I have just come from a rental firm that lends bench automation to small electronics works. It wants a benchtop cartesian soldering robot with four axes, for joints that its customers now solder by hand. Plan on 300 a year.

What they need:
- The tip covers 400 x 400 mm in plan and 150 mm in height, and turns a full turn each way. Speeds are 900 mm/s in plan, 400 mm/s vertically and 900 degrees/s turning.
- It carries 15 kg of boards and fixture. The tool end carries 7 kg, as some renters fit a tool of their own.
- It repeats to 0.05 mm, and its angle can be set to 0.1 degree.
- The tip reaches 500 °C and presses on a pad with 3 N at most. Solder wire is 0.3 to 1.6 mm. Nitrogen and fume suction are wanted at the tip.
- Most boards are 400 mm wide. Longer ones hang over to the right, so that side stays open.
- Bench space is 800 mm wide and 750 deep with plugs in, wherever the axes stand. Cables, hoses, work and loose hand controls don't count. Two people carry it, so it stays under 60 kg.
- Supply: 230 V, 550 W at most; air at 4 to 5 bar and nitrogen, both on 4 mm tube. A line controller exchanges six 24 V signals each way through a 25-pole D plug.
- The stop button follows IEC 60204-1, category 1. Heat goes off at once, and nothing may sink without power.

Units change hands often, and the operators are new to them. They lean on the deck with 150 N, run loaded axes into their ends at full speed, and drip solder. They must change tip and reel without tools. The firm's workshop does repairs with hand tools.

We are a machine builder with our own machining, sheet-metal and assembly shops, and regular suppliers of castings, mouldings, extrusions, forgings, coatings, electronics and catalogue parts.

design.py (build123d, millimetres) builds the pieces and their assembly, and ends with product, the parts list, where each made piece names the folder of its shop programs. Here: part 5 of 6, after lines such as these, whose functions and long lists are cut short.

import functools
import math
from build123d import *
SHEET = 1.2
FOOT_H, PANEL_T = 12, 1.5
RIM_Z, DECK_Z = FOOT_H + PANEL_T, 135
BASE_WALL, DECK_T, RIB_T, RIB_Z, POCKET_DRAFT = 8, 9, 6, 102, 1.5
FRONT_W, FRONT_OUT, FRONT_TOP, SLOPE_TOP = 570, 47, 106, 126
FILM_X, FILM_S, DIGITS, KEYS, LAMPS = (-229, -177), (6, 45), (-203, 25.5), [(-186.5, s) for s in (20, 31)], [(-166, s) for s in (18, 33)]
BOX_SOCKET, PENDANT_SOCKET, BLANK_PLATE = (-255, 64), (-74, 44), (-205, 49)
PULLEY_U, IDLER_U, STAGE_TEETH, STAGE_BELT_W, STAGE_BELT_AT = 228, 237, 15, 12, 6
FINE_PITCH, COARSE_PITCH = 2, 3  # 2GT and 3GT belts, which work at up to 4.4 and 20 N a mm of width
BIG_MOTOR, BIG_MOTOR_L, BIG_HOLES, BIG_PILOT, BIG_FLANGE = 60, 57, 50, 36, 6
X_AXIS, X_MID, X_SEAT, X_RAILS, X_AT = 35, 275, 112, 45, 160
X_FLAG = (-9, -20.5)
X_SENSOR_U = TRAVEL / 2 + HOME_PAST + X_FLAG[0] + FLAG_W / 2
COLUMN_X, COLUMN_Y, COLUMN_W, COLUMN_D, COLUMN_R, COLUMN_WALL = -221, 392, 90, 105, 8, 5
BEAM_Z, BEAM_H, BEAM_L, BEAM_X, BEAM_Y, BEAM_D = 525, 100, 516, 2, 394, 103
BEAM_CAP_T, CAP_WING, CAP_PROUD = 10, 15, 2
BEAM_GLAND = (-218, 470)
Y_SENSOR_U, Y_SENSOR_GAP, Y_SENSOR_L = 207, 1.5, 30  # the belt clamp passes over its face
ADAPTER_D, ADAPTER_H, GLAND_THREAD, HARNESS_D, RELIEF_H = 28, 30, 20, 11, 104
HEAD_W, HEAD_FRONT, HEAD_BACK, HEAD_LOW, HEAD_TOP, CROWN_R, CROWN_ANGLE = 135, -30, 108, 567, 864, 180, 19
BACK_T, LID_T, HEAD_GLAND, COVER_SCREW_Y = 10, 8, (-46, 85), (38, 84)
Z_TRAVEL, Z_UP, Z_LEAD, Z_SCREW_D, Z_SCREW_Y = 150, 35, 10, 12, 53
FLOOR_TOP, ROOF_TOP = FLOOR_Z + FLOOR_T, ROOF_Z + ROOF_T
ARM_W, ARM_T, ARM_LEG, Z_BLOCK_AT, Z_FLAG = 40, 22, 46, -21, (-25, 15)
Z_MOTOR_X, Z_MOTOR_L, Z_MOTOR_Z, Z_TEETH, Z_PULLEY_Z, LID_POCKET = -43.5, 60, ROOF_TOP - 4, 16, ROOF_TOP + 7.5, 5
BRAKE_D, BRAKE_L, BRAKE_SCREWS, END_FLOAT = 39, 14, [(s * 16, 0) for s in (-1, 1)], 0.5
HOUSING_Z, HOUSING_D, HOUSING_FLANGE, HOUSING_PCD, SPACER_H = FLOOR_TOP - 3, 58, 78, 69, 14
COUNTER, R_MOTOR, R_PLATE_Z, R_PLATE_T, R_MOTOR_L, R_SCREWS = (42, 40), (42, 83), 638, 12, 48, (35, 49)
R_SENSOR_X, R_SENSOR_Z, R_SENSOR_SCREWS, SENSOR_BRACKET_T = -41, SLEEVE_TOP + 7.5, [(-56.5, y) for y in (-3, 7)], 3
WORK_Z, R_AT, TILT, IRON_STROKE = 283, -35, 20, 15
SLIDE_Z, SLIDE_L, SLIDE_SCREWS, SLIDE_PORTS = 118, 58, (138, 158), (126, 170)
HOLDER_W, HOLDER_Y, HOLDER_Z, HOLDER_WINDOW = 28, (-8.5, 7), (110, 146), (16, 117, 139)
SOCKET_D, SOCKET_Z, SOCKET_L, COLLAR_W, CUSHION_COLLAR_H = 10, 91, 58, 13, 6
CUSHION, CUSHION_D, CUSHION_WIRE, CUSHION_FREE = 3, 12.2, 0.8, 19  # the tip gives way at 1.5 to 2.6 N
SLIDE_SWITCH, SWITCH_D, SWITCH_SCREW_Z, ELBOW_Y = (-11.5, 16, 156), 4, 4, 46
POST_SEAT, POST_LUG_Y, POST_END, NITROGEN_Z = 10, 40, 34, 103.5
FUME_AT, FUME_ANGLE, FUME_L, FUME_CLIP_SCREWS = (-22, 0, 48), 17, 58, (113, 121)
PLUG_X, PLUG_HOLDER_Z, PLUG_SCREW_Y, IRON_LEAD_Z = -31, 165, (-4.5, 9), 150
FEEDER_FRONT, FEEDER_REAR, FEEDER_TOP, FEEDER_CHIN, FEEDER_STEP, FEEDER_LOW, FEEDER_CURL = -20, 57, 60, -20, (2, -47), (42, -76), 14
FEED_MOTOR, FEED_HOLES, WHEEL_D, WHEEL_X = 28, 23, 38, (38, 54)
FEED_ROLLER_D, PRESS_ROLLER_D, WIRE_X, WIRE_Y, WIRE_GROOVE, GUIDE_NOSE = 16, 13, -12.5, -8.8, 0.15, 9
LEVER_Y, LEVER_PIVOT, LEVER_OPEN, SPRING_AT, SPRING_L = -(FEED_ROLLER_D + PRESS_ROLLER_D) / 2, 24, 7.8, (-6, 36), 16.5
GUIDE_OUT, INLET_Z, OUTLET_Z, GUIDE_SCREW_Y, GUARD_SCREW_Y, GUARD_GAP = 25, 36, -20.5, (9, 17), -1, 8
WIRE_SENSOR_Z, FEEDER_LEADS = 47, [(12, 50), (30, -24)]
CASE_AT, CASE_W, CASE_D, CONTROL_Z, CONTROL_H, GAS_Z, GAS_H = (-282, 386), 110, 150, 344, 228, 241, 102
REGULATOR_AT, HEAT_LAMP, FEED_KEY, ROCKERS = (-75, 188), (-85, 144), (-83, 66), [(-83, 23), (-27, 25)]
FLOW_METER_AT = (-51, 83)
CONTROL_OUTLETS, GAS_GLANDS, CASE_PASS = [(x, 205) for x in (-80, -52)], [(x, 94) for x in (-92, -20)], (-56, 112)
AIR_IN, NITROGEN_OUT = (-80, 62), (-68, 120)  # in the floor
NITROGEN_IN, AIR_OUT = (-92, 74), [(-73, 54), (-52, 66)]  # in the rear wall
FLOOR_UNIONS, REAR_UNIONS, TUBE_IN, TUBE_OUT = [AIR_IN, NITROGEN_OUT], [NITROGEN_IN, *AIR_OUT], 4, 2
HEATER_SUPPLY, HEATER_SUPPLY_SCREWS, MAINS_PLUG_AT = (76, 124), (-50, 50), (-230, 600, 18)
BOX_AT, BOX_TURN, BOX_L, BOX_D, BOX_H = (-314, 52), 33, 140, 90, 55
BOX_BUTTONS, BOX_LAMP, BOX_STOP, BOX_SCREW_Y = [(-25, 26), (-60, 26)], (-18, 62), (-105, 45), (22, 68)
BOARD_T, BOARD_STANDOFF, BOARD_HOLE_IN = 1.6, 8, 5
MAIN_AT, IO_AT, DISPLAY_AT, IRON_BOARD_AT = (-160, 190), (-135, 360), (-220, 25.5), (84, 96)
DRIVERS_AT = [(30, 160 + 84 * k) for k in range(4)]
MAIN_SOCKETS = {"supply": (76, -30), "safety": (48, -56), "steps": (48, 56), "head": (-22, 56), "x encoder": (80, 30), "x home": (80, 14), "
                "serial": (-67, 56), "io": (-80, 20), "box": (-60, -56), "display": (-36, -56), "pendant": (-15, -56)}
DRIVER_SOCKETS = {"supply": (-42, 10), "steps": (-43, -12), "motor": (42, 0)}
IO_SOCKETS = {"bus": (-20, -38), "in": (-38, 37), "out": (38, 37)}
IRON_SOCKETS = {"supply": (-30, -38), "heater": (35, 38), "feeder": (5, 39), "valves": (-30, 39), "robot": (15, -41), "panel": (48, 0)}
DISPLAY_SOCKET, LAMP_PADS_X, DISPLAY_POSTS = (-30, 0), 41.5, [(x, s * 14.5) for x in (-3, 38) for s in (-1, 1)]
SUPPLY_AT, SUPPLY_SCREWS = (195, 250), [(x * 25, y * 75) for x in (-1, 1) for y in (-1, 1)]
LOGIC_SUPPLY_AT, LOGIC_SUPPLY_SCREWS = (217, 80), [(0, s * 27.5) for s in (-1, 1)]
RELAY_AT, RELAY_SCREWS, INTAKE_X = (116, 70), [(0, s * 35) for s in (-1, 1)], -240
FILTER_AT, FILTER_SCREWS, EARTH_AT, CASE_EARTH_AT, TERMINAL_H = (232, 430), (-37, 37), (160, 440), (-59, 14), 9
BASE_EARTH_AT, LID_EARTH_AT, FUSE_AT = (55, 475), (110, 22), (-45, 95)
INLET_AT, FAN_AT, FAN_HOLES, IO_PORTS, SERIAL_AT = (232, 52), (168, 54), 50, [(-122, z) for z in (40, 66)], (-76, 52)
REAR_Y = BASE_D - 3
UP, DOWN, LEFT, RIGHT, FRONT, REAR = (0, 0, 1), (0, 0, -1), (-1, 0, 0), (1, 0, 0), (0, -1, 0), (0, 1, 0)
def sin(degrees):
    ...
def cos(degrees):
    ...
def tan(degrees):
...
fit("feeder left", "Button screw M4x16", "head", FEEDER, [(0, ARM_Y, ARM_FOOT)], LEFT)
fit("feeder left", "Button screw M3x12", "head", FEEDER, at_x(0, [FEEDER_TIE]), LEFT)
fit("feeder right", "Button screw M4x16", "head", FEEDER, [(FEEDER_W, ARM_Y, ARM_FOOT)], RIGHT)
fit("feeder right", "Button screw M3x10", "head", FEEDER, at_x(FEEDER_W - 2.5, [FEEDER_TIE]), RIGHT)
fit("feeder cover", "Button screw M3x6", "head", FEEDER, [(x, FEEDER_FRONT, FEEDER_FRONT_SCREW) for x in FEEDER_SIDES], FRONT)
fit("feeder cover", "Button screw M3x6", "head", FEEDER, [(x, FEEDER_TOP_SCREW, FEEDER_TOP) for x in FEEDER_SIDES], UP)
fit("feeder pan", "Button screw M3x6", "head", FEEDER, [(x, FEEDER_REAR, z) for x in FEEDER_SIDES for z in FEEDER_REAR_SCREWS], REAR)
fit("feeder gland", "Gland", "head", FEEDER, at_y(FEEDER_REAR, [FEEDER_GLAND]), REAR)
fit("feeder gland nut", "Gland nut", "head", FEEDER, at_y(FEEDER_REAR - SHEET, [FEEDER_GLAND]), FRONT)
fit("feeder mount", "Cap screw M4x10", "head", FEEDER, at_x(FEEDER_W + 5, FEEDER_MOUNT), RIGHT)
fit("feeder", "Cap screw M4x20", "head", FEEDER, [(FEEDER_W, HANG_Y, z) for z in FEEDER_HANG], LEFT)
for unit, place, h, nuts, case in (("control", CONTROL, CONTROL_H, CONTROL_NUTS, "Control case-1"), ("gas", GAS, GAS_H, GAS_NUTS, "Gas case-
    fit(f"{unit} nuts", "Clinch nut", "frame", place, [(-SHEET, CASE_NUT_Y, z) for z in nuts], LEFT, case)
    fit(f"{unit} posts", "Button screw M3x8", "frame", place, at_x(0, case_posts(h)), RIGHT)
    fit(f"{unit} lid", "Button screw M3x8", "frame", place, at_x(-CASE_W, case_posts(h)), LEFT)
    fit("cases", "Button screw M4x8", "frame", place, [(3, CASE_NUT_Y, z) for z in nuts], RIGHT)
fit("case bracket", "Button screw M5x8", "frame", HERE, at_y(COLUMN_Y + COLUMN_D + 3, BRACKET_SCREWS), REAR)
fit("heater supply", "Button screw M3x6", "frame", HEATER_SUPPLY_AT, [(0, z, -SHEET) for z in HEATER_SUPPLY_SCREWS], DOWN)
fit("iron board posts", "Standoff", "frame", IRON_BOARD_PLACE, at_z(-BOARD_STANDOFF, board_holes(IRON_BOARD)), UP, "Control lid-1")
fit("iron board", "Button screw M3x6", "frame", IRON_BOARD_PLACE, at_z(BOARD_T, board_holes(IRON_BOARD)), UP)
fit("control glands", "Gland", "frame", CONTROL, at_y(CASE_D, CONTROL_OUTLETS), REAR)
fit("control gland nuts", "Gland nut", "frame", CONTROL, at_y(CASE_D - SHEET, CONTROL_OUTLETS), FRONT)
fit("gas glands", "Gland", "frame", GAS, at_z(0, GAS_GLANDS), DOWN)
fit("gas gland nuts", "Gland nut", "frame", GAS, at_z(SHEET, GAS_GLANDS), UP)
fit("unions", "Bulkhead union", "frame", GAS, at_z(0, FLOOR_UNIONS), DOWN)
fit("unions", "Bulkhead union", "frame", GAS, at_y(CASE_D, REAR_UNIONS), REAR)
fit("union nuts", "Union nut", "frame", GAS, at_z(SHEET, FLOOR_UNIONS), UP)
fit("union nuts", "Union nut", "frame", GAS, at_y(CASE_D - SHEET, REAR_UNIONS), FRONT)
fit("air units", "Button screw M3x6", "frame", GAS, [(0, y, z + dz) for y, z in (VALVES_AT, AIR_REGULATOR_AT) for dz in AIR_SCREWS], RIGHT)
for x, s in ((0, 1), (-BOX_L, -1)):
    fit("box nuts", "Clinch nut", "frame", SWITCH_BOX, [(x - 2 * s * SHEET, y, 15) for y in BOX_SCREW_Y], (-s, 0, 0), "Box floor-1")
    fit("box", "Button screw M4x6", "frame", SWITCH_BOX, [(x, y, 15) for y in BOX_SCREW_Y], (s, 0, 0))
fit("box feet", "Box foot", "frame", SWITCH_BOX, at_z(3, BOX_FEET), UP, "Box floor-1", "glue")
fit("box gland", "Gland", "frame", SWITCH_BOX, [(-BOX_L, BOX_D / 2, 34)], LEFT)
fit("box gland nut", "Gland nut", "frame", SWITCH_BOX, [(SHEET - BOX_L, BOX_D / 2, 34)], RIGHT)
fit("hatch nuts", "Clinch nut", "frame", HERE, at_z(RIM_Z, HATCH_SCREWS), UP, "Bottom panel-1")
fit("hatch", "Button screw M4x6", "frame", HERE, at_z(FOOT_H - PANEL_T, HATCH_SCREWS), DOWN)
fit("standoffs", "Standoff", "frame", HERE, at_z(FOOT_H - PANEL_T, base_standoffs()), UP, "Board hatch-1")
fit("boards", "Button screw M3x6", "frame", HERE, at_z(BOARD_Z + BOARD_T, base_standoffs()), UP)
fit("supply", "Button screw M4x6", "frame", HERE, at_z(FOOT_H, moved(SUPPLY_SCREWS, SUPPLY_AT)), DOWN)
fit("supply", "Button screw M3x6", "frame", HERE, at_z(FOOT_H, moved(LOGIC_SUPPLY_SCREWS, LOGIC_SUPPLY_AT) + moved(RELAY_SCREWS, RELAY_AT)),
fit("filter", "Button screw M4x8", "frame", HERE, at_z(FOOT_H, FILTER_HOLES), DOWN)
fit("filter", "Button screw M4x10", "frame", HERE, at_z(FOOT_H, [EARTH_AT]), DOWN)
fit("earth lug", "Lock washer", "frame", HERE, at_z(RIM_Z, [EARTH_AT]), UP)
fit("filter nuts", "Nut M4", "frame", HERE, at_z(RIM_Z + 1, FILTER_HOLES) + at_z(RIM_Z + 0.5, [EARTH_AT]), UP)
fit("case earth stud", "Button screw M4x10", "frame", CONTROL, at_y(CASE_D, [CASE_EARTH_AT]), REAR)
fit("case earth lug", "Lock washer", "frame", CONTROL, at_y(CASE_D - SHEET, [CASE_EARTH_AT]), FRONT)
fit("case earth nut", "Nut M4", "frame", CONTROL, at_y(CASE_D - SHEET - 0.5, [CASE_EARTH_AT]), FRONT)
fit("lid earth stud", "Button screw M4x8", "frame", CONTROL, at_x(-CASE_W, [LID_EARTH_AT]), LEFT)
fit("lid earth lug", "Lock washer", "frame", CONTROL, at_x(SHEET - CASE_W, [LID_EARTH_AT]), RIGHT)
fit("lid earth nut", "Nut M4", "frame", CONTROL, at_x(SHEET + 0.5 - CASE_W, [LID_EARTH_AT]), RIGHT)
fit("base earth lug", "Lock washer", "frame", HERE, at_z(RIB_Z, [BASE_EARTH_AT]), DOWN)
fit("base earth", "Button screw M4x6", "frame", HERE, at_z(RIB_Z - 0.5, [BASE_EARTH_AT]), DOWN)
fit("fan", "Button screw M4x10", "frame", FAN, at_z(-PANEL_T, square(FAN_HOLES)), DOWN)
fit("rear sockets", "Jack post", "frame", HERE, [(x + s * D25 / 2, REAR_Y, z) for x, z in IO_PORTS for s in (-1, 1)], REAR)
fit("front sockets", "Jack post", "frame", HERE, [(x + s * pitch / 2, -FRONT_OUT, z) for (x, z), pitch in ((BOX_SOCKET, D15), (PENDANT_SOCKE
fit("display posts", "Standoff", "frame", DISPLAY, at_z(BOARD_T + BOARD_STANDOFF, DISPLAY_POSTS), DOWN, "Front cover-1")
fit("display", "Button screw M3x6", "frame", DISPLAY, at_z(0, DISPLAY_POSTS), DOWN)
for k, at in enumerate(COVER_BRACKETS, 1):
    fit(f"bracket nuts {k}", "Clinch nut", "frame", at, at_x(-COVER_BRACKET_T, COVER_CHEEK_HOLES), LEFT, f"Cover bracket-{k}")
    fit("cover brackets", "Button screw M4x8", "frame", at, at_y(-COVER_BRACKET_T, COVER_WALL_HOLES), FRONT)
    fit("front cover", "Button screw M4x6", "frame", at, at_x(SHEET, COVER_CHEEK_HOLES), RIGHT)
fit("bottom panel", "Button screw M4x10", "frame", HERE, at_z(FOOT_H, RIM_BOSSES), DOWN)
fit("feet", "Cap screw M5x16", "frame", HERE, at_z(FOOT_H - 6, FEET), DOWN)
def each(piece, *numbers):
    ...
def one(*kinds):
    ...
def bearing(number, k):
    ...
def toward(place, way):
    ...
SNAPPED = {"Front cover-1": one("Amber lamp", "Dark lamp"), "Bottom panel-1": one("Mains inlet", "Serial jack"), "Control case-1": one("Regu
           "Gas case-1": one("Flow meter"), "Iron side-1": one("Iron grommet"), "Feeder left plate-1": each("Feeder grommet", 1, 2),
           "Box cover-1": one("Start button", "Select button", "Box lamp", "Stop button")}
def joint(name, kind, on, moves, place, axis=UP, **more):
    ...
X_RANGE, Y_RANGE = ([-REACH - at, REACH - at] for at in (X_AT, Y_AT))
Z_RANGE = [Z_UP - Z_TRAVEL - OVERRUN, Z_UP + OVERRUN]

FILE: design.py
JOINTS = [
    joint("X", "slide", "frame", "table", X_CARRIAGE, RIGHT, range=X_RANGE),
    joint("Y", "slide", "frame", "head", Y_CARRIAGE, RIGHT, range=Y_RANGE),
    joint("Z", "slide", "head", "slider", SLIDER, range=Z_RANGE),
    joint("R", "hinge", "slider", "shaft", SLIDER, range=[-360 - R_AT, 360 - R_AT]),  # a turn each way from home
    joint("stroke", "slide", "shaft", "iron", IRON * Pos(0, 15, SLIDE_Z + 30), DOWN, range=[0, IRON_STROKE]),
    joint("cushion", "slide", "iron", "tip", IRON * Pos(0, 0, sum(HOLDER_Z) / 2), range=[0, CUSHION]),
    joint("feed", "hinge", "head", "feed", FEED_MOTOR_AT),
    *(joint(f"{axis} motor", "hinge", "frame", f"{axis} motor", at) for axis, at in zip("xy", STAGE_MOTORS)),
    *(joint(f"{axis} idler", "hinge", "frame", f"{axis} idler", at * Pos(0, 0, 12)) for axis, at in zip("xy", IDLERS)),
    joint("z screw", "hinge", "head", "z screw", Z_SCREW * Pos(0, 0, ROOF_TOP - 5)),
    joint("z motor", "hinge", "head", "z motor", Z_MOTOR),
    joint("sleeve", "hinge", "head", "sleeve", HEAD * Pos(0, 0, HOUSING_Z + BEARING_STACK / 2)),
    joint("countershaft", "hinge", "head", "countershaft", COUNTERSHAFT * Pos(0, 0, FLOOR_TOP)),
    joint("jockey", "hinge", "head", "jockey", IDLERS[2] * Pos(0, 0, 12)),
    joint("r motor", "hinge", "head", "r motor", R_MOTOR_AT, DOWN),
    joint("press lever", "hinge", "head", "press lever", FEEDER * Pos(-5, LEVER_Y, LEVER_PIVOT), RIGHT, range=[-LEVER_OPEN, 0]),
    joint("press roller", "hinge", "press lever", "press roller", PRESS_ROLLER),
]
STAGE_RATIO = -360 / (STAGE_TEETH * COARSE_PITCH)
COUPLES = [
    *({"follows": f"{axis} motor", "drive": axis.upper(), "ratio": STAGE_RATIO, "between": [f"Stage pulley-{k}", f"Belt clamp-{k}"], "belt": f"Stage belt-{k}"} for k, axis in enumerate("xy", 1)),
    *({"follows": f"{axis} idler", "drive": f"{axis} motor", "between": [f"Stage idler-{k}", f"Stage pulley-{k}"], "belt": f"Stage belt-{k}"} for k, axis in enumerate("xy", 1)),
    {"follows": "z screw", "drive": "Z", "ratio": -360 / Z_LEAD, "between": one("Ball screw", "Ball nut"), "unit": True},
    {"follows": "z motor", "drive": "z screw", "between": one("Z motor pulley", "Z screw pulley"), "belt": "Z belt-1"},
    {"follows": "sleeve", "drive": "R", "ratio": 1, "between": one("Spline nut", "Spline shaft")},  # through the spline's balls, which are drawn as two keys
    {"follows": "countershaft", "drive": "sleeve", "between": one("Small counter pulley", "Spline sleeve"), "belt": "Sleeve belt-1"},
    {"follows": "jockey", "drive": "countershaft", "between": ["Idler-1", "Small counter pulley-1"], "belt": "Sleeve belt-1", "crossed": True},
    {"follows": "r motor", "drive": "countershaft", "between": one("R motor pulley", "Large counter pulley"), "belt": "R motor belt-1"},
    {"follows": "press roller", "drive": "feed", "between": one("Press roller", "Feed roller"), "friction": True},
]
STOPS = [{"joint": axis.upper(), "at": end, "between": [mover, names(f"{axis} stop {k}")[0]]}
         for axis, span, mover in (("x", X_RANGE, "Saddle-1"), ("y", Y_RANGE, "Carriage-1"), ("z", Z_RANGE, "Slider-1")) for k, end in enumerate(span, 1)]
STOPS += [{"joint": "stroke", "at": end, "between": one("Air slide table", "Air slide")} for end in (0, IRON_STROKE)]
STOPS += [{"joint": "cushion", "at": end, "between": one(piece, "Iron holder")} for end, piece in ((0, "Cushion collar"), (CUSHION, "Cartridge socket"))]
STOPS += [{"joint": "press lever", "at": -LEVER_OPEN, "between": one("Press lever", "Inlet guide")}]  # at its other end the spring holds roller on roller


def put(what, way=None, travel=60, place=HERE):
    what = [what] if isinstance(what, str) else what
    return [{"put": what, **({"from": toward(place, way), "travel": travel} if way else {})}]


def wound(belt):
    # The belts are endless and are slipped over their slackened pulleys
    return [{"put": [belt], "in_place": "wound"}]


def fasten(*groups, travel=40):
    """Steps for the small parts of each group, one for each way they come from."""
    steps = {}
    for group in groups:
        for f in (f for f in FITTINGS if f["group"] == group):
            way = toward(f["at"], DOWN if f["piece"] in ("Box foot", "Standoff") else UP)
            steps.setdefault((group, *way), {"put": [], "from": way, "travel": travel})["put"].append(f["name"])
    return list(steps.values())


def aside(name, steps, way, travel, place=HERE, **more):
    return [{"group": name, "steps": steps}, {**put(f"@{name}", way, travel, place)[0], **more}]


def idler_steps(foot, wheel, k):
    return put(foot) + wheel + fasten(f"idler washer {k}", f"idler screw {k}", travel=15)


def stage_steps(axis, k):
    stage, a, b = STAGES[axis][0], 2 * k - 1, 2 * k
    motor = (put([f"Stage motor-{k}", f"Stage rotor-{k}"]) + put(f"Encoder-{k}", DOWN, 30, stage) + fasten(f"{axis} encoder") + put(f"Stage pulley-{k}", UP, 40, stage) + fasten(f"{axis} pulley"))
    idler = idler_steps(f"Tensioner-{k}", put([f"Stage idler hub-{k}", f"Stage idler-{k}"], UP, 30, stage), k)
    return (put(each("Stage rail", a, b), UP, 80, stage) + fasten(f"{axis} rails") + aside(f"{axis} drive", motor, DOWN, 150, stage) + fasten(f"{axis} motor")
            + aside(f"{axis} idler", idler, UP, 80, stage) + wound(f"Stage belt-{k}") + fasten(f"{axis} tensioner")
            + put(f"Belt clamp-{k}", UP, 80, stage) + put(f"Clamp plate-{k}", UP, 80, stage) + fasten(f"{axis} clamp plate", travel=15))


def carriage_steps(axis, k, plate, fitted):
    stage = STAGES[axis][0]
    steps = put(plate) + put(each("Stage block", *range(4 * k - 3, 4 * k + 1)), DOWN, 30, stage) + fasten(f"{axis} blocks") + fitted
    return aside(f"{axis} carriage", steps, RIGHT, 200, stage) + fasten(f"{axis} clamp")

def order():
    table = (put("Base-1") + stage_steps("x", 1) + put("Photo sensor-1", UP) + fasten("x sensor") + carriage_steps("x", 1, "Saddle-1", put("Home flag-1", DOWN, 30) + fasten("x flag", "table dowels"))
             + fasten("horn dowels") + put(each("Strip post", 1, 2), UP) + fasten("horns") + fasten("x stop 1", "x stop 2", travel=15) + put("Strip stiffener-1", UP) + put("Cover strip-1", UP) + fasten("strip")
             + put("Table-1", UP) + fasten("table"))
    left_cap, right_cap = (put(cap) + fasten(f"y stop {k}", travel=15) for k, cap in enumerate(one("Left cap", "Right cap"), 1))
    face_cover = [{"put": ["Face cover-1"], "path": [[CAP_WING + 5, 0, 0], [0, -60, 0]]}]
    beam = (aside("dowelled column", put("Column-1") + fasten("column dowels"), UP, 60) + fasten("column", "beam dowels") + put("Beam-1", UP) + fasten("beam", travel=130) + fasten("plugs")
            + put("Proximity sensor-1", FRONT, 80) + fasten("y sensor") + stage_steps("y", 2) + carriage_steps("y", 2, "Carriage-1", fasten("head dowels"))
            + aside("left end", left_cap, LEFT, 60) + fasten("cap 1") + face_cover + aside("right end", right_cap, RIGHT, 60) + fasten("cap 2", "face cover")
            + put("Motor cover-1", REAR) + fasten("motor cover") + put("Gland adapter-1", UP) + put("Strain relief-1", UP))
    head_frame = (put("Floor plate-1") + fasten("floor dowels", "z stop 1") + put("Wiper-1", DOWN) + put("Back plate-1", REAR) + fasten("floor", "rail dowels"))
    spline = (put("Spline housing-1") + put(bearing("6808", 2), DOWN) + put("Spline sleeve-1", UP) + put("Bearing spacer-1", DOWN) + put(bearing("6808", 1), DOWN) + put("Locknut M40-1", DOWN))
    r_sensor = put("Sensor bracket-1") + put("Photo sensor-3", RIGHT) + fasten("r sensor")
    countershaft = (put("Countershaft-1") + put("Small counter pulley-1", UP) + put("Large counter pulley-1", UP) + fasten("counter pulleys")
                    + put(bearing("696", 1), DOWN) + put(bearing("696", 2), UP))
    roller = put("Idler-1") + put(bearing("685", 2), DOWN, 30) + put("Idler spacer-1", DOWN, 30) + put(bearing("685", 1), DOWN, 30)
    r_drive = (put(one("R motor", "R rotor")) + put("Turn encoder-1", UP) + fasten("r encoder") + put("R motor pulley-1", DOWN) + fasten("r motor pulley") + put("R plate-1", DOWN) + fasten("r motor"))
    slider = (put("Slider-1") + put("Z block-1", REAR) + fasten("z block") + put("Home flag-2", REAR) + fasten("z flag") + put(bearing("6001", 1), UP) + put(bearing("6001", 2), UP)
              + put("Shaft retainer-1", UP) + fasten("shaft retainer") + put(one("Ball screw", "Ball nut"), DOWN, 160) + fasten("ball nut")
              + put(one("Brake", "Brake hub"), DOWN) + put(bearing("696", 3), DOWN) + put("Spline shaft-1", DOWN, 100) + put("Locknut M12-1", UP))
    roof = (put(one("Z motor", "Z rotor")) + put("Encoder-3", DOWN) + fasten("z encoder") + put("Roof plate-1", UP) + fasten("z motor", "z stop 2")
            + put(bearing("688", 1), UP) + put(bearing("688", 2), UP) + put("Screw retainer-1", UP) + fasten("screw retainer"))
    z_pulleys = put(one("Z motor pulley", "Z screw pulley")) + wound("Z belt-1")  # the belt is too short to pass their flanges once they are on their shafts
    head = (aside("head frame", head_frame, FRONT, 100) + fasten("head") + put("Z rail-1", FRONT, 170) + fasten("z rail") + put("Photo sensor-2", FRONT, 170) + fasten("z sensor")
            + aside("spline", spline, UP, 300) + fasten("housing") + put("Spline nut-1", UP) + aside("countershaft", countershaft, UP, 300) + wound("Sleeve belt-1")
            + put("Home disc-1", UP) + fasten("spline nut") + aside("r sensor", r_sensor, LEFT, 60) + fasten("sensor bracket")
            + aside("jockey", idler_steps("Jockey post-1", aside("roller", roller, UP, 30), 3), RIGHT, 60) + fasten("jockey") + wound("R motor belt-1")
            + aside("r drive", r_drive, UP, 300, aside={"R motor belt-1": [0, 8, 0]}) + fasten("r dowels", "r plate") + aside("slider", slider, UP, 400, aside={"Sleeve belt-1": [0, -2, 0]}) + [{"put": names("brake"), "path": [[0, 0, 80], [0, -120, 0]]}]
            + aside("roof", roof, UP, 160) + fasten("roof dowels", "roof") + put("Locknut M8-1", UP) + aside("z pulleys", z_pulleys, UP, 30)
            + fasten("z motor pulley", "z screw pulley") + put("Head lid-1", UP) + fasten("lid") + put("Gland adapter-2", UP) + put("Strain relief-2", UP)
            + put("Head cover-1", FRONT, 180) + fasten("head cover") + put("Hose clip-1", REAR) + fasten("hose clip 1"))
    iron_side = put("Iron side-1") + put(one("Fume clip", "Plug holder", "Iron grommet"), LEFT, 30, IRON) + fasten("cover clips")
    needle = put("Needle holder-1") + put("Needle-1", DOWN, 40, NEEDLE) + put("Needle clamp-1", UP, 50, NEEDLE) + fasten("needle holder")
    air_slide = put(one("Air slide", "Air slide table")) + put("Slide switch-1", UP, 30, IRON) + fasten("slide switch")
    iron = (put("Iron base-1") + aside("air slide", air_slide, FRONT, 60, IRON) + fasten("air slide", "air fittings") + put("Iron holder-1", FRONT, 40, IRON) + fasten("holder")
            + put("Cushion collar-1", FRONT, 30, IRON) + put("Cushion spring-1", FRONT, 30, IRON) + put("Cartridge socket-1", DOWN, 60, IRON) + fasten("collar")
            + aside("iron side", iron_side, LEFT, 40, IRON) + put("Iron cover-1", RIGHT, 50, IRON) + fasten("iron cover") + put("Fume tube-1", DOWN, 70, FUME) + fasten("fume tube")
            + put("Cartridge-1", DOWN, 80, IRON) + put("Cartridge nut-1", DOWN, 100, IRON) + put("Needle post-1", DOWN, 30, IRON) + fasten("needle post")
            + aside("needle", needle, DOWN, 80, IRON) + fasten("needle clamp") + fasten("post washer", "post screw", travel=15) + put("Tilt plate-1", LEFT, 6, TOOL) + fasten("tilt") + put("Tool clamp-1", UP) + fasten("tilt plate")
            + put("Heater plug-1", UP, 20, IRON) + fasten("heater plug") + put("Hose clip-2", REAR, 40, TOOL) + fasten("hose clip 2"))
    lever = put("Press roller-1") + put(bearing("684", 1), RIGHT) + put(bearing("684", 2), RIGHT) + put("Press lever-1", RIGHT) + put("Roller axle-1", LEFT)
    inlet = put("Inlet guide-1") + put("Spring-1", FRONT)
    back = put("Feeder back-1") + fasten("feeder gland", "feeder gland nut", travel=15)
    feeder = (put("Feeder left plate-1") + put(one("Feed motor", "Feed rotor"), RIGHT) + fasten("feed motor") + put("Feed roller-1", LEFT) + fasten("feed roller") + put("Thumbwheel-1", RIGHT) + fasten("thumbwheel")
              + put(["Photo sensor-4", *each("Feeder grommet", 1, 2)], LEFT) + fasten("wire sensor") + aside("lever", lever, FRONT, 40) + put("Lever pivot-1", LEFT) + aside("inlet", inlet, REAR, 80) + put("Outlet guide-1", LEFT) + fasten("guides")
              + put("Jam sensor-1", DOWN) + put(one("Feeder tie", "Reel arm"), RIGHT) + fasten("feeder left") + put("Feeder right plate-1", RIGHT) + fasten("feeder right")
              + put("Feeder pan-1", DOWN) + aside("feeder back", back, REAR, 30) + fasten("feeder pan") + put("Feeder cover-1", FRONT, 100) + fasten("feeder cover") + put("Reel spindle-1", UP, 30, SPINDLE) + put("Reel nut-1", UP, 30, SPINDLE)
              + put("Roller shield-1", LEFT) + put(each("Guard spacer", 1, 2), LEFT) + put("Feeder guard-1", LEFT) + fasten("guard") + put("Feeder bracket-1", RIGHT) + fasten("feeder mount"))
    lid = put("Control lid-1") + fasten("iron board posts", "lid earth stud", "lid earth lug", "lid earth nut") + put("Iron board-1", RIGHT) + fasten("iron board")
    control = (put("Control case-1") + fasten("control nuts", "case earth stud", "case earth lug", "case earth nut") + put(one("Heater supply", "Heater terminals"), LEFT, 120) + fasten("heater supply") + fasten("control glands", "control gland nuts", travel=15)
               + put(each("Case post", 1, 2, 3, 4), LEFT, 120) + fasten("control posts") + put(one("Regulator", "Regulator window"), FRONT, 90) + put("Fuse holder-1", REAR) + put(SNAPPED["Control case-1"][2:], FRONT))
    gas = (put("Gas case-1") + fasten("gas nuts", "gas glands", "unions", "gas gland nuts", "union nuts", travel=15) + put(one("Valves", "Air regulator"), LEFT, 120) + fasten("air units")
           + put(each("Case post", 5, 6, 7, 8), LEFT, 120) + fasten("gas posts") + put(one("Flow meter", "Meter window"), FRONT) + put("Gas lid-1", LEFT) + fasten("gas lid"))
    cases = put("Case bracket-1") + aside("controller", control, LEFT, 40) + aside("nitrogen unit", gas, LEFT, 40) + fasten("cases")
    cases += put("Case grommet-1", UP, 20) + aside("control lid", lid, LEFT, 40) + fasten("control lid")
    hatch = put("Board hatch-1") + fasten("standoffs") + put(one("Main board", "IO board") + each("Driver board", 1, 2, 3, 4), UP) + fasten("boards")
    floor = (put("Bottom panel-1") + fasten("hatch nuts") + aside("hatch", hatch, DOWN, 40) + fasten("hatch") + put(one("Power supply", "Supply terminals"), UP)
             + put(one("Logic supply", "Logic terminals"), UP) + put(one("Safety relay", "Relay terminals"), UP)
             + put(["Mains filter-1", *each("Filter terminals", 1, 2)], UP) + fasten("supply", "filter", "earth lug", "filter nuts") + put("Fan-1", UP, 100) + fasten("fan") + put(SNAPPED["Bottom panel-1"], REAR) + put(each("Socket 25", 2, 3), FRONT, 20) + fasten("rear sockets"))
    display = put("Display board-1") + put(["Digits-1", "Key-1", "Key-2"], UP, 20, PANEL)
    front = (put("Front cover-1") + fasten("display posts", travel=15) + aside("display", display, DOWN, 25, PANEL) + fasten("display", travel=15) + put("Panel film-1", UP, 20, PANEL)
             + put(SNAPPED["Front cover-1"], UP, 30, PANEL) + put("Blanking plate-1", FRONT) + put(["Socket 15-1", "Socket 25-1"], REAR) + fasten("front sockets"))
    brackets = [step for k in (1, 2) for step in aside(f"cover bracket {k}", put(f"Cover bracket-{k}") + fasten(f"bracket nuts {k}", travel=15), FRONT, 40)] + fasten("cover brackets")
    box_floor = put("Box floor-1") + fasten("box nuts", "box feet", travel=15)
    box = put("Box cover-1") + put(SNAPPED["Box cover-1"], UP) + fasten("box gland", "box gland nut", travel=10) + aside("box floor", box_floor, DOWN, 40) + fasten("box")
    return (table + beam + head + aside("iron", iron, DOWN, 40) + fasten("tool angle", "tool clamp") + aside("feeder", feeder, LEFT, 60) + fasten("feeder")
            + aside("cases", cases, REAR, 200) + fasten("case bracket", "base earth lug", "base earth") + put("Hose clip-3", REAR) + fasten("hose clip 3") + aside("floor", floor, DOWN, 120) + fasten("bottom panel") + brackets + aside("front", front, FRONT, 80) + fasten("front cover")
            + put(each("Foot", 1, 2, 3, 4), DOWN) + fasten("feet") + put(one("Plug 15", "Plug 25"), FRONT) + put("Plug 25-2", REAR) + aside("switch box", box, UP, 80) + put("Mains plug-1", UP))


def stations(runs):
    return [(body, (place * Pos(p)).position) for body, place, *points in runs for p in points]


def cable(d, finish, marks):
    return {"d": d, "finish": finish, "through": [[body, [round(v, 2) for v in p], [round(v, 3) for v in way.normalized()]] for body, p, way in marks]}


def hung(d, finish, *runs):
    """A cable that flows through the points of its runs (body, place, points)."""
    found = stations(runs)
    legs = [q - p for (_, p), (_, q) in zip(found, found[1:])]
    ways = [legs[0], *(a / a.length**2 + b / b.length**2 for a, b in zip(legs, legs[1:])), legs[-1]]
    return cable(d, finish, [(body, p, way) for (body, p), way in zip(found, ways)])


def laid(d, finish, *runs):
    """A cable that runs straight between the points of its runs, with bends of 3.5 diameters."""
    found = stations(runs)
    legs = [(q - p).normalized() for (_, p), (_, q) in zip(found, found[1:])]
    marks = [(*found[0], legs[0])]
    for (body, p), a, b in zip(found[1:], legs, legs[1:]):
        back = 3.5 * d * tan(a.get_angle(b) / 2)
        marks += [(body, p - a * back, a), (body, p + b * back, b)]
    return cable(d, finish, marks + [(*found[-1], legs[-1])])


def socket(at, sockets, name, dx=0, dy=0):
    """The top of a socket on one of the base's boards."""
    return at[0] + sockets[name][0] + dx, at[1] + sockets[name][1] + dy, BOARD_Z + BOARD_T + SOCKET_H


def over(start, z, *end):
    """Up from a terminal to a lane at z, along it, and down to a terminal."""
    return start, (*start[:2], z), *((*p[:2], z) for p in end), end[-1]


def riser(start, z, x, y):
    """From a socket along a lane at z, and up the column to the beam's floor."""
    return start, (*start[:2], z), (x + 189 + COLUMN_X, y, z), (x + 189 + COLUMN_X, y, 400), (x, y, 480)


def dressed(dy, dz, dx):
    """A hose's way behind the beam, through the head's clip and round to the tool's clip; it slides in the first, and the bow behind the beam is its slack for Z and R."""
    return [("frame", Pos(0, dy, dz), (-165, 580, 585), (-105, 665, 570), (-20, 690, 565)),
            ("head", Pos(0, dy, dz), (70, 630, 580), (130, 525, 622), (178, 450, 690)), ("head", HOSE_CLIPS[0], (25, dz, 13 + dy), (10, dz, 13 + dy), (-10, dz, 13 + dy)),
            ("head", Pos(dx, dy, dz), (288, 400, 713), (327, 388, 672), (353, 367, 617)), ("shaft", Pos(dx, dy, dz), (347, 344, 574), (312, 314, 535), (255, 288, 510)),
            ("shaft", HOSE_CLIPS[1], (-22, dz, 13 + dy), (-9, dz, 13 + dy), (9, dz, 13 + dy))]


def inside(d, finish, *points, place=HERE, body="frame"):
    return laid(d, finish, (body, place, *points))


def pair(apart, *points, place=HERE, body="frame"):
    """A red and a black wire side by side."""
    return [inside(1.4, colour, *points, place=place * Pos(Vector(apart) * s * 0.75), body=body) for colour, s in (("red plastic", 1), ("black plastic", -1))]


SOCKET_H, RELIEF_TOP, TERMINAL_Y, TERMINAL_Z = 7, ADAPTER_H + RELIEF_H, SUPPLY_AT[1] + 101, RIM_Z + 14.5 + TERMINAL_H
FILTER_ENDS, FILTER_Z, HEATER_X = (FILTER_AT[1] + 18, FILTER_AT[1] - 18), RIM_Z + 27.5 + TERMINAL_H, -SHEET - 14.5 - TERMINAL_H
pole = lambda k: (SUPPLY_AT[0] + 11 * (k - 3.5), TERMINAL_Y, TERMINAL_Z)
LOGIC_TERMINAL_Y, RELAY_TERMINAL_Y = LOGIC_SUPPLY_AT[1] + 43, RELAY_AT[1] + 50.5
logic_pole = lambda k: (LOGIC_SUPPLY_AT[0] + 11 * (k - 2), LOGIC_TERMINAL_Y, TERMINAL_Z)
relay_pole = lambda k: (RELAY_AT[0] + 11 * (k - 3.5), RELAY_TERMINAL_Y, TERMINAL_Z)
heater_pole = lambda k, x=HEATER_X: (x, HEATER_SUPPLY[0] + 11 * (k - 3.5), HEATER_SUPPLY[1] - 73)
LIVE, NEUTRAL, EARTH, LEAD, SIGNAL, BEIGE, AIR = "brown plastic", "blue plastic", "green-yellow plastic", "black rubber", "grey rubber", "#e6d7b4 plastic", "#2456a8 plastic"
BEAM_LANE, CASE_SOCKET_X = BEAM_Z + BEAM_H - 17, BOARD_STANDOFF + BOARD_T + SOCKET_H - CASE_W
on_main = functools.partial(socket, MAIN_AT, MAIN_SOCKETS)
on_iron_board = lambda name, x=CASE_SOCKET_X, dz=0: (x, IRON_BOARD_AT[0] - IRON_SOCKETS[name][1], IRON_BOARD_AT[1] + IRON_SOCKETS[name][0] + dz)
on_valves = lambda port, x=-SHEET - AIR_UNIT_T: (x, *VALVE_PORTS[port])
on_meter = lambda k, y=METER_D: (FLOW_METER_AT[0] + METER_PORTS[k], y, FLOW_METER_AT[1])
REGULATOR_IN = (-SHEET - AIR_UNIT_T, AIR_REGULATOR_AT[0], AIR_REGULATOR_AT[1] + REGULATOR_PORT)
to_harness = lambda x, y, dx: ((x, y, BEAM_LANE), (BEAM_GLAND[0] + dx, y, BEAM_LANE), (BEAM_GLAND[0] + dx, y, BEAM_Z + BEAM_H + 10))
from_harness = lambda dx, dy: (HEAD_GLAND[0] + dx, HEAD_GLAND[1] + dy, HEAD_TOP + 10)

# Electrics
# Mains, 230 V 1.8 A: base inlet (two-pole switch, T4 A fuse) > filter > logic supply, and > safety relay > power supply; earth to the floor's stud, and on to both supplies and the casting.
#   The controller has its own cord: gland > T2.5 A fuse > two-pole rocker > heater supply; earth to the case's stud, and on to the supply, the lid and the iron's tip.
# 36 V 8.9 A drive rail, power supply: the four driver boards, each by its own 1 mm2 lead and T4 A fuse. At rated force and speed X and Y take 80 W each, Z 76 and R 38: 7.6 A in all.
# X and Y motors (2.4 A a phase), Z and R motors (1.8 A): driver boards 1, 2, 3, 4, with five half bridges of 5 A each. Five cores of 0.5 mm2 to X and Y, five of 0.34 to Z and R through the harness.
# 24 V 3.2 A, logic supply: fan and main board, which makes 3.3 V 0.5 A for the logic and 5 V 1 A for encoders, display and pendant. Every 24 V lead that leaves a board has a resettable fuse.
# Stop button: each break contact is one channel of the safety relay (switch box cable, main board, safety lead), which checks both channels and its own contacts before it closes again.
#   Its instant contacts open the controller's stop loop and tell the main board, which ramps the axes down. After 0.3 s its delayed contacts cut the drive rail's mains and the brake's 24 V.
#   The stop loop feeds the coils of two relays in series on the iron board: with it open, heater, feed motor and valves are dead and the iron lifts. Only the start button starts work again.
# Z brake, 24 V 0.33 A, on the ball screw itself: main board's brake output, behind the safety relay, through the harness.
# Encoders and home sensors: X and Y each by its own lead and socket of the main board; Z and R by the twelve-core head lead in the harness. R's encoder counts turns without power.
#   A home sensor gives the coarse zero, and the motor's next whole step the fine one.
# The harness with its two glands is one spare: it unplugs at the boards and at the head's motors and sensors. The leads to the floor have slack for laying it down beside the base, and those to the boards for letting the hatch down
# Switch box (start, select, lamp, stop button), pendant, display board and serial jack: each on its own socket of the main board.
# IO board, 16 inputs and 16 outputs of 24 V 0.1 A: eight of each to each rear socket. The upper one carries the controller's link: the stop loop, and feed, down, gas and ready
#   through optocouplers that the robot's own 24 V lights, so that a robot which is off asks for nothing.
# 24 V 8.8 A, heater supply: iron board, 7.2 A at most. The regulator reads one thermocouple and pulses the heater switch (5.4 A); at 520 C or a broken thermocouple its cut-out drops the second relay.
#   A limiter on the board reads the other thermocouple, and drops both relays at 520 C or if that one breaks.
#   The heater cable has two heater cores, two thermocouple pairs, the tip's earth and the slide switch's pair; ready is given only with the iron hot and lifted.
#   The board drives the feed motor (0.7 A a phase), reads the wire and jam sensors (feeder cable), and switches both valves (40 mA each).
# Air, 4 to 5 bar: floor union > filter and regulator > 5/2 valve > blue line (iron down) and white line (iron up, at rest) > a speed controller on each port, set to 100 mm/s.
# Nitrogen: rear union > flow meter and needle valve > 2/2 valve > floor union > beige hose, tied on the socket's barb > ring chamber > the cartridge's sleeve > nozzle round the tip.
CABLES = [
    # Base
    *(inside(2.4, colour, (x, 476, 68), (x, FILTER_ENDS[0], 68), (x, FILTER_ENDS[0], FILTER_Z)) for colour, x in ((LIVE, FILTER_AT[0] - 5.5), (NEUTRAL, FILTER_AT[0] + 5.5))),
    *(inside(2.4, colour, *over((FILTER_AT[0] + dx, FILTER_ENDS[1], FILTER_Z), z, end))
      for colour, dx, z, end in ((LIVE, -6.5, 74, relay_pole(7)), (NEUTRAL, 4.5, 68, pole(7)), (LIVE, -4.5, 80, logic_pole(3)), (NEUTRAL, 6.5, 84, logic_pole(4)))),
    inside(2.4, LIVE, *over(relay_pole(6), 64, pole(6))),
    inside(2.4, EARTH, *over(pole(5), 60, logic_pole(2))),
    inside(2.4, EARTH, (INLET_AT[0], 476, 40), (INLET_AT[0], 465, 40), (EARTH_AT[0], 465, 40), (*EARTH_AT, 40), (*EARTH_AT, FOOT_H + 10)),
    inside(2.4, EARTH, *over((EARTH_AT[0] + 1, EARTH_AT[1] - 3, RIM_Z + 3.7), 56, pole(5))),
    inside(2.4, EARTH, (EARTH_AT[0] - 3, EARTH_AT[1], RIM_Z + 3.7), (EARTH_AT[0] - 3, EARTH_AT[1], 34), (100, 400, 40), (BASE_EARTH_AT[0] + 3, 400, 60),
           (BASE_EARTH_AT[0] + 3, BASE_EARTH_AT[1], 80), (BASE_EARTH_AT[0] + 3, BASE_EARTH_AT[1], RIB_Z - 1.7)),
    *pair(RIGHT, (FAN_AT[0] + 10, REAR_Y - PANEL_T - 20, 80), (FAN_AT[0] + 10, 380, 80), (*logic_pole(1)[:2], 88), logic_pole(1)),
    inside(4, LEAD, *over(logic_pole(0), 94, on_main("supply"))),
    inside(5, SIGNAL, *over(relay_pole(1), 84, on_main("safety"))),
    *(inside(4, LEAD, *over(pole(k), 56, socket(at, DRIVER_SOCKETS, "supply"))) for k, at in enumerate(DRIVERS_AT)),
    *(inside(3, SIGNAL, *over(on_main("steps", dx=12 - 8 * k), 66, socket(at, DRIVER_SOCKETS, "steps"))) for k, at in enumerate(DRIVERS_AT)),
    inside(3, SIGNAL, *over(on_main("io"), 46, socket(IO_AT, IO_SOCKETS, "bus"))),
    *(inside(3, SIGNAL, (x + dx, REAR_Y - PANEL_T - 10, z), (x + dx, 460, z), (*socket(IO_AT, IO_SOCKETS, name, half)[:2], z), socket(IO_AT, IO_SOCKETS, name, half))
      for (x, z), half in zip(IO_PORTS, (-4, 4)) for name, dx in (("in", -8), ("out", 8))),
    inside(3, SIGNAL, (SERIAL_AT[0], REAR_Y - 28, SERIAL_AT[1]), (SERIAL_AT[0], 330, SERIAL_AT[1]), (*on_main("serial")[:2], SERIAL_AT[1]), on_main("serial")),
    inside(4, SIGNAL, (BOX_SOCKET[0] + 6, SHEET + 10 - FRONT_OUT, BOX_SOCKET[1]), (BOX_SOCKET[0] + 6, -24, BOX_SOCKET[1]), (-232, 0, 52), (*on_main("box")[:2], 52), on_main("box")),
    inside(4, SIGNAL, (PENDANT_SOCKET[0], SHEET + 10 - FRONT_OUT, PENDANT_SOCKET[1]), (PENDANT_SOCKET[0], 30, PENDANT_SOCKET[1]), (*on_main("pendant")[:2], 46), on_main("pendant")),
    laid(4, SIGNAL, ("frame", DISPLAY, (*DISPLAY_SOCKET, -SOCKET_H), (*DISPLAY_SOCKET, -19)), ("frame", HERE, (-228, -14, 69), (-215, 30, 66), (*on_main("display")[:2], 66), on_main("display"))),
    *(wire for x, s in LAMPS for wire in pair(REAR, (x, s, -13), (x, s, -24), (DISPLAY_AT[0] + LAMP_PADS_X, s, -24), (DISPLAY_AT[0] + LAMP_PADS_X, s, -BOARD_STANDOFF - BOARD_T), place=PANEL)),
    # X axis
    inside(4.5, LEAD, socket(DRIVERS_AT[0], DRIVER_SOCKETS, "motor"), (72, DRIVERS_AT[0][1], 72), (45, 110, 72), (45, X_MID - PULLEY_U + BIG_MOTOR / 2, 72)),
    inside(3, SIGNAL, (X_AXIS, X_MID - PULLEY_U + 19, 38.5), (X_AXIS, 95, 38.5), (-60, 110, 54), (*on_main("x encoder")[:2], 54), on_main("x encoder")),
    laid(2, SIGNAL, ("frame", X_STAGE, (X_SENSOR_U - 3, X_FLAG[1], 4), (X_SENSOR_U - 24, X_FLAG[1], 4), (X_SENSOR_U - 24, X_FLAG[1], -24)), ("frame", HERE, (*on_main("x home")[:2], X_SEAT - 24), on_main("x home"))),
    # Up the column: Y motor, encoder and sensor, and the three leads that make up the harness
    inside(4.5, LEAD, *riser(socket(DRIVERS_AT[1], DRIVER_SOCKETS, "motor"), 72, -186.5, 466.5), (-186.5, 466.5, 545), (-178, 466.5, 560), (-178, 466.5, 580), (-196, 466.5, 582)),
    inside(3, SIGNAL, *riser(on_main("y encoder"), 58, -191.5, 474.5), (-191.5, 474.5, 545), (-193.6, 474.5, 575), (-193.6, 512, 575), (-207, 512, 575)),
    laid(2, SIGNAL, ("frame", HERE, *riser(on_main("y home"), 62, -186.5, 475), (-186.5, 475, 545)), ("frame", Y_SENSOR, (0, -30, -43.5), (0, 0, -43.5), (0, 0, -Y_SENSOR_L))),
    inside(4, LEAD, *riser(socket(DRIVERS_AT[2], DRIVER_SOCKETS, "motor"), 77, -191.5, 466.5), *to_harness(-191.5, 466.5, -2)),
    inside(4, LEAD, *riser(socket(DRIVERS_AT[3], DRIVER_SOCKETS, "motor"), 82, -191.5, 470.5), *to_harness(-191.5, 470.5, -4)),
    inside(4.5, SIGNAL, *riser(on_main("head"), 50, -186.5, 471.5), *to_harness(-186.5, 471.5, -0.2)),
    hung(HARNESS_D, LEAD, ("frame", GLANDS[0], (0, 0, 10), (0, 0, RELIEF_TOP - 20), (0, 0, RELIEF_TOP - 5)), ("frame", HERE, (-190, 465, 775), (-160, 462, 742), (-121, 460, 711), (-81, 458, 696)),
         ("head", HERE, (31, 452, 731), (117, 452, 850), (135, 452, 890), (160, 450, 990), (160, 420, 1050), (147, 375, 1050)), ("head", GLANDS[1], (0, 0, RELIEF_TOP), (0, 0, RELIEF_TOP - 20), (0, 0, 10))),
    # Head: Z motor, brake, encoder and sensor; R motor, encoder and sensor
    *(inside(d, colour, from_harness(dx, dy), (*from_harness(dx, dy)[:2], z), (HEAD_GLAND[0] + dx, Z_SCREW_Y + face, z), place=HEAD, body="head")
      for d, colour, dx, dy, z, face in ((4, LEAD, -2.5, 3.5, 800, 21), (3, SIGNAL, 1, 4.5, Z_MOTOR_Z - Z_MOTOR_L - 6.5, 19))),
    inside(2, LEAD, from_harness(0.5, -1), (*from_harness(0.5, -1)[:2], FLOOR_TOP + 8), (-BRAKE_D / 2 * cos(34), Z_SCREW_Y + BRAKE_D / 2 * sin(34), FLOOR_TOP + 8), place=HEAD, body="head"),
    inside(2, SIGNAL, from_harness(4.5, 3), (*from_harness(4.5, 3)[:2], Z_SENSOR_Z), (Z_FLAG[0] - 6.7, HEAD_BACK - 7, Z_SENSOR_Z), place=HEAD, body="head"),
    *(inside(d, colour, from_harness(dx, dy), (*from_harness(dx, dy)[:2], 846), (x, HEAD_GLAND[1] + dy, 846), (x, 47, 846), (x, 47, z), (x, R_MOTOR[1] - face, z), place=HEAD, body="head")
      for d, colour, dx, dy, x, z, face in ((4, LEAD, 4, -1, 46, 675, 21), (3, SIGNAL, 1, -4.5, 39, R_PLATE_Z + R_PLATE_T + R_MOTOR_L + 6.5, 19))),
    inside(2, SIGNAL, from_harness(-4, -2), (*from_harness(-4, -2)[:2], 700), (R_SENSOR_X + 1.3, 22, 680), (R_SENSOR_X + 1.3, 22, R_SENSOR_Z), (R_SENSOR_X + 1.3, 10, R_SENSOR_Z), place=HEAD, body="head"),
    # Switch box and pendant
    hung(6, SIGNAL, ("frame", Pos(BOX_SOCKET[0], SHEET - FRONT_OUT - 50, BOX_SOCKET[1]), (0, 0, 0), (0, -6, 0), (0, -28, -25), (-20, -36, -52), (-70, -40, -60.5), (-190, -5, -60.5)),
         ("frame", SWITCH_BOX * Pos(-BOX_L, BOX_D / 2, 34), (-60, -40, -28), (-58, -8, -8), (-28, 0, 0), (-10, 0, 0), (10, 0, 0))),
    *(wire for (x, y), depth in ((BOX_BUTTONS[0], 24), (BOX_BUTTONS[1], 24), (BOX_LAMP, 13), *(((BOX_STOP[0], BOX_STOP[1] + s * 5), 40) for s in (-1, 1)))
      for wire in pair(REAR, (10 - BOX_L, BOX_D / 2, 34), (18 - BOX_L, BOX_D / 2, 34), (18 - BOX_L, y, 7), (x, y, 7), (x, y, BOX_H - depth), place=SWITCH_BOX)),
    hung(7, LEAD, ("frame", Pos(PENDANT_SOCKET[0], SHEET - FRONT_OUT - 50, PENDANT_SOCKET[1]), (0, 0, 0), (0, -6, 0), (0, -32, -20), (0, -60, -40), (0, -75, -40))),
    # Controller
    hung(6.5, LEAD, ("frame", Pos(MAINS_PLUG_AT), (0, 0, 0), (-15, 0, 0)), ("frame", HERE, (-300, 590, 6), (-362, 540, 14), (-377, 490, 70), (-378, 482, 150)),
         ("frame", GAS * Pos(*GAS_GLANDS[0], 0), (0, 0, -35), (0, 0, -10), (0, 0, 12), (10, 6, 50), (30, 16, 85), (32, 17, 102), (32, 17, 115))),
    inside(2.4, LIVE, (-60, 111, 12), (-60, 111, 25), (FUSE_AT[0] - 3, 104, 60), (FUSE_AT[0] - 3, 104, FUSE_AT[1]), (FUSE_AT[0] - 3, CASE_D - 30, FUSE_AT[1]), place=CONTROL),
    inside(2.4, LIVE, (FUSE_AT[0] + 3, CASE_D - 30, FUSE_AT[1]), (FUSE_AT[0] + 3, 98, FUSE_AT[1]), (-50, 70, 25), (ROCKERS[1][0] - 3, 45, 25), (ROCKERS[1][0] - 3, 17, 25), place=CONTROL),
    inside(2.4, NEUTRAL, (-58, 111, 12), (-58, 111, 21), (ROCKERS[1][0] + 3, 45, 21), (ROCKERS[1][0] + 3, 17, 21), place=CONTROL),
    inside(2.4, EARTH, (-59, 113, 12), (-59, 113, 26), (-59, 128, 26), (CASE_EARTH_AT[0], 130, CASE_EARTH_AT[1]), (CASE_EARTH_AT[0], CASE_D - 10, CASE_EARTH_AT[1]), place=CONTROL),
    inside(2.4, EARTH, (CASE_EARTH_AT[0] + 3, CASE_D - SHEET - 3.7, CASE_EARTH_AT[1]), (-50, 128, 32), (-45, 90, 36), heater_pole(2, -45), heater_pole(2), place=CONTROL),
    inside(2.4, EARTH, (CASE_EARTH_AT[0] - 3, CASE_D - SHEET - 3.7, CASE_EARTH_AT[1]), (-68, 141, 24), (-80, 124, 34), (-88, LID_EARTH_AT[0], LID_EARTH_AT[1]), (SHEET + 6.8 - CASE_W, *LID_EARTH_AT), place=CONTROL),
    inside(1.4, EARTH, (CASE_EARTH_AT[0], CASE_D - SHEET - 3.7, CASE_EARTH_AT[1] + 3), (-62, 142, 30), (-70, 138, 110), on_iron_board("heater", -78, -4), on_iron_board("heater", dz=-4), place=CONTROL),  # joins the heater cable
    *(inside(2.4, colour, (ROCKERS[1][0] + dx, 17, 31), (ROCKERS[1][0] + dx, 28, 31), (*heater_pole(k, -42)[:2], 32), heater_pole(k, -42), heater_pole(k), place=CONTROL) for colour, dx, k in ((LIVE, -3, 0), (NEUTRAL, 3, 1))),
    inside(4, LEAD, heater_pole(7), heater_pole(7, -45), on_iron_board("supply", -70), on_iron_board("supply"), place=CONTROL),
    inside(3, SIGNAL, (*REGULATOR_AT[:1], 68, REGULATOR_AT[1]), (REGULATOR_AT[0], 90, REGULATOR_AT[1]), on_iron_board("panel", REGULATOR_AT[0], 4), on_iron_board("panel", dz=4), place=CONTROL),
    inside(2, "green plastic", on_iron_board("heater", dz=4), on_iron_board("heater", -84, 4), (-84, 84, 150), (-84, 84, REGULATOR_AT[1] - 10), (-84, 68, REGULATOR_AT[1] - 10), place=CONTROL),  # the regulator's thermocouple pair leaves the heater cable
    *(wire for (x, z), depth, dz in ((HEAT_LAMP, 13, 0), (FEED_KEY, 24, -3), (ROCKERS[0], 17, -6))
      for wire in pair(UP, (x, depth, z), (x, 33, z), (-72, 40, z), on_iron_board("panel", -72, dz), on_iron_board("panel", dz=dz), place=CONTROL)),
    inside(3, LEAD, (-14, 104, GAS_Z - CONTROL_Z + 74), (-14, 104, GAS_Z - CONTROL_Z + 88), (-58, 105, GAS_Z - CONTROL_Z + 88), (-58, 105, 38), on_iron_board("valves", -75), on_iron_board("valves"), place=CONTROL),
    inside(4, SIGNAL, (-40, METER_D, GAS_Z - CONTROL_Z + 83), (-40, 60, GAS_Z - CONTROL_Z + 83), (-63, 107, GAS_Z - CONTROL_Z + 83), (-63, 107, 42), on_iron_board("valves", -75, 4), on_iron_board("valves", dz=4), place=CONTROL),
    hung(5, LEAD, ("frame", Pos(IO_PORTS[1][0], REAR_Y - PANEL_T + 50, IO_PORTS[1][1]), (0, 0, 0), (0, 6, 0), (-30, 36, 2), (-110, 20, 20)), ("frame", HERE, (-292, 525, 122), (-300, 490, 172)),
         ("frame", GAS * Pos(*GAS_GLANDS[1], 0), (0, 0, -32), (0, 0, -10), (0, 0, 8), (-9, 1, 24), (-23, 3.5, 42), (-26, 4, 66), (-31, 18, 86), (-33, 23, 102)), ("frame", CONTROL, (-53, 120, 60), (-60, 124, 98), on_iron_board("robot", -80), on_iron_board("robot"))),
    # Feeder
    hung(5, LEAD, ("frame", CONTROL, on_iron_board("feeder"), on_iron_board("feeder", -78), (-58, 62, 112), (-52, 100, 170), (-52, 125, 202), (-52, 140, 205), (-52, 160, 205), (-52, 176, 205), (-25, 196, 205)),
         ("frame", HERE, (-200, 560, 570), (-60, 530, 580)), ("head", HERE, (90, 520, 600), (105, 508, 640), (114, 460, 665), (115, 410, 692)), ("head", FEEDER * Pos(44, FEEDER_REAR, -36), (3, 45, -6), (0, 24, 0), (0, 10, 0), (0, -10, 0))),
    *(inside(d, colour, (44, FEEDER_REAR - 10, -36), (44, 36, -36), *points, place=FEEDER, body="head") for d, colour, points in (
        (3, LEAD, [(22, 30, -26), (22, 30, 0), (22, FEED_MOTOR / 2, 0)]),
        (2, SIGNAL, [(18, 36, 20), (18, *FEEDER_LEADS[0]), (-9, *FEEDER_LEADS[0]), (-9, WIRE_Y + 6.7, WIRE_SENSOR_Z + 2)]),
        (2, SIGNAL, [(20, *FEEDER_LEADS[1]), (-9, *FEEDER_LEADS[1]), (-10, 30, -38), (WIRE_X, WIRE_Y + 5, -34)]))),
    hung(3, "#f3ead8 plastic", ("head", FEEDER * Pos(WIRE_X, WIRE_Y, OUTLET_Z), (0, 0, -20), (0, 0, -40), (0, 0, -54)), ("head", HERE, (54, 272, 640), (86, 258, 590), (127, 240, 543)),
         ("shaft", HERE, (189, 215, 502), (259, 205, 476), (318, 225, 461), (348, 270, 453), (330, 315, 434), (285, 322, 414), (236, 300, 393)), ("shaft", NEEDLE, (4, 3, 96), (0, 0, 80), (0, 0, 64))),
    # Inside the nitrogen unit: the air's way, then the nitrogen's
    *(inside(4, AIR, *points, place=GAS) for points in (
        [(*AIR_IN, TUBE_IN), (*AIR_IN, REGULATOR_IN[2]), (-55, *REGULATOR_IN[1:]), REGULATOR_IN],
        [(-SHEET - AIR_UNIT_T / 2, y, VALVES_AT[1]) for y in (AIR_REGULATOR_AT[0] + 13, VALVES_AT[0] - 24)],
        *([on_valves(port), on_valves(port, x), (x, CASE_D - TUBE_IN, z)] for port, (x, z) in zip(("down", "up"), AIR_OUT)))),
    *(inside(4, BEIGE, *points, place=GAS) for points in (
        [(NITROGEN_IN[0], CASE_D - TUBE_IN, NITROGEN_IN[1]), (NITROGEN_IN[0], 115, NITROGEN_IN[1]), on_meter(0, 50), on_meter(0)],
        [on_meter(1), on_meter(1, 50), on_valves("gas in", on_meter(1)[0]), on_valves("gas in")],
        [on_valves("gas out"), on_valves("gas out", NITROGEN_OUT[0]), (*NITROGEN_OUT, TUBE_IN)])),
    inside(4, BEIGE, (NITROGEN_IN[0], CASE_D + 160, NITROGEN_IN[1]), (NITROGEN_IN[0], CASE_D + TUBE_OUT, NITROGEN_IN[1]), place=GAS),  # from the works' nitrogen line
    # Iron: heater cable, two air lines, nitrogen and fume hose
    hung(5, LEAD, ("frame", CONTROL, on_iron_board("heater"), on_iron_board("heater", -84), (-66, 66, 140), (-70, 104, 165), (-80, 122, 198), (-80, 140, 205), (-80, 160, 205), (-80, 176, 205), (-50, 205, 215)),
         *dressed(-6.6, -3.6, -6), ("shaft", HERE, (163, 322, 493), (136, 290, 497), (121, 248, 500)), ("shaft", IRON * Pos(PLUG_X, 0, PLUG_HOLDER_Z), (0, 0, 46), (0, 0, 37))),
    *(laid(1.4, colour, ("shaft", IRON * Pos(0, y, 0), (PLUG_X, 0, PLUG_HOLDER_Z - 7), (PLUG_X, 0, IRON_LEAD_Z), (-12, 0, IRON_LEAD_Z), (-12, 0, 176)), ("tip", IRON * Pos(0, y, 0), (2, 0, 176), (2, 0, SOCKET_Z + SOCKET_L)))
      for colour, y in (("red plastic", 0), ("black plastic", 1.5), ("green plastic", -1.5))),

    *(laid(1.4, colour, ("shaft", IRON * Pos(0, y, 0), (PLUG_X - 1.5, 0, PLUG_HOLDER_Z - 7), (PLUG_X - 1.5, 0, IRON_LEAD_Z - 1.5), (-10.5, 0, IRON_LEAD_Z - 1.5), (-10.5, 0, 174.5)), ("tip", IRON * Pos(0, y, 0), (0.5, 0, 174.5), (0.5, 0, SOCKET_Z + SOCKET_L)))
      for colour, y in (("white plastic", -0.75), ("green plastic", 0.75))),  # this green one is the limiter's thermocouple pair
    *(inside(0.8, colour, (PLUG_X + 1.5, y, PLUG_HOLDER_Z - 7), (PLUG_X + 1.5, y, IRON_LEAD_Z + 1.5), (-13.5, y, IRON_LEAD_Z + 1.5), (-13.5, y, 181 - y), (SLIDE_SWITCH[0], SLIDE_SWITCH[1] - y, 181 - y),
             (SLIDE_SWITCH[0], SLIDE_SWITCH[1] - y, SLIDE_Z + SLIDE_L), place=IRON, body="shaft") for colour, y in (("red plastic", 0.45), ("black plastic", -0.45))),
    *(hung(4, colour, ("frame", GAS, (x, CASE_D + TUBE_OUT, z), (x, CASE_D + 12, z), (x + 25, CASE_D + 40, z + 10)), ("frame", HERE, (-250, 560, 420), (-225, 555, 540)), *dressed(dy, -7.5, dx),
           ("shaft", IRON, (-46, 92, 190), (-54, 66, port + 5), (-38, ELBOW_Y, port), (-22, ELBOW_Y, port), (-8, ELBOW_Y, port)))
      for colour, (x, z), dy, dx, port in ((AIR, AIR_OUT[0], -2.3, -7, SLIDE_PORTS[1]), ("#d9d9d4 plastic", AIR_OUT[1], 2.2, 0, SLIDE_PORTS[0]))),
    hung(4, BEIGE, ("frame", GAS * Pos(*NITROGEN_OUT, 0), (0, 0, -TUBE_OUT), (0, 0, -14)), ("frame", HERE, (-368, 506, 182), (-364, 510, 136), (-337, 520, 109), (-298, 535, 112), (-250, 540, 190), (-242, 530, 290)),
         ("frame", HOSE_CLIPS[2], (14, 0, 13), (-14, 0, 13)), ("frame", HERE, (-235, 525, 480), (-205, 550, 530)), *dressed(6.5, -4.2, 2), ("shaft", IRON, (-40, 84, 190), (-26, 76, 125), (-4, 52, NITROGEN_Z), (0, 36, NITROGEN_Z)),
         ("tip", IRON, (0, 18, NITROGEN_Z), (0, 7, NITROGEN_Z))),
    hung(4, "#b99a6a plastic", ("frame", GAS * Pos(*AIR_IN, 0), (0, 0, -TUBE_OUT), (0, 0, -14)), ("frame", HERE, (-347, 460, 134), (-332, 485, 58), (-318, 540, 12), (-322, 610, 2.5), (-330, 700, 2.5))),
    hung(12, "#e9b4a4 plastic", ("frame", HERE, (-449, 600, 7), (-449, 556, 30), (-448, 545, 120), (-448, 545, 291), (-445, 548, 472), (-428, 556, 552), (-377, 565, 588), (-301, 568, 596)), *dressed(0, 4.7, 12),
         ("shaft", HERE, (158, 338, 500), (117, 332, 486), (96, 305, 452), (106, 278, 420)), ("shaft", FUME, (0, 0, FUME_L + 16), (0, 0, FUME_GRIP[1] + 1))),
]

if __name__ == "__main__":
    tensioner, belt_clamp, clamp_plate = make_tensioner(), make_belt_clamp(), make_clamp_plate()
    driver_board, home_flag, strip_post, gland_adapter, guard_spacer, case_post = make_driver_board(), make_home_flag(), make_strip_post(), make_gland_adapter(), make_guard_spacer(), make_case_post()
    cover_bracket = make_cover_bracket()
    inner, outer = ({number: make_ring(number, side) for number in BEARINGS} for side in (False, True))
    stages = [stage for stage, *_ in STAGES.values()]
    carriages = [X_CARRIAGE, Y_CARRIAGE]
    assembly = Compound(children=[
        HERE * make_base(),  # Base-1
        Pos(0, 0, FOOT_H) * make_bottom_panel(),  # Bottom panel-1
        Pos(0, 0, FOOT_H - PANEL_T) * make_board_hatch(),  # Board hatch-1
        FRONT_COVER * make_front_cover(),  # Front cover-1
        *[at * cover_bracket for at in COVER_BRACKETS],  # Cover bracket
        PANEL * Pos(*DIGITS, 0) * make_panel_film(),  # Panel film-1
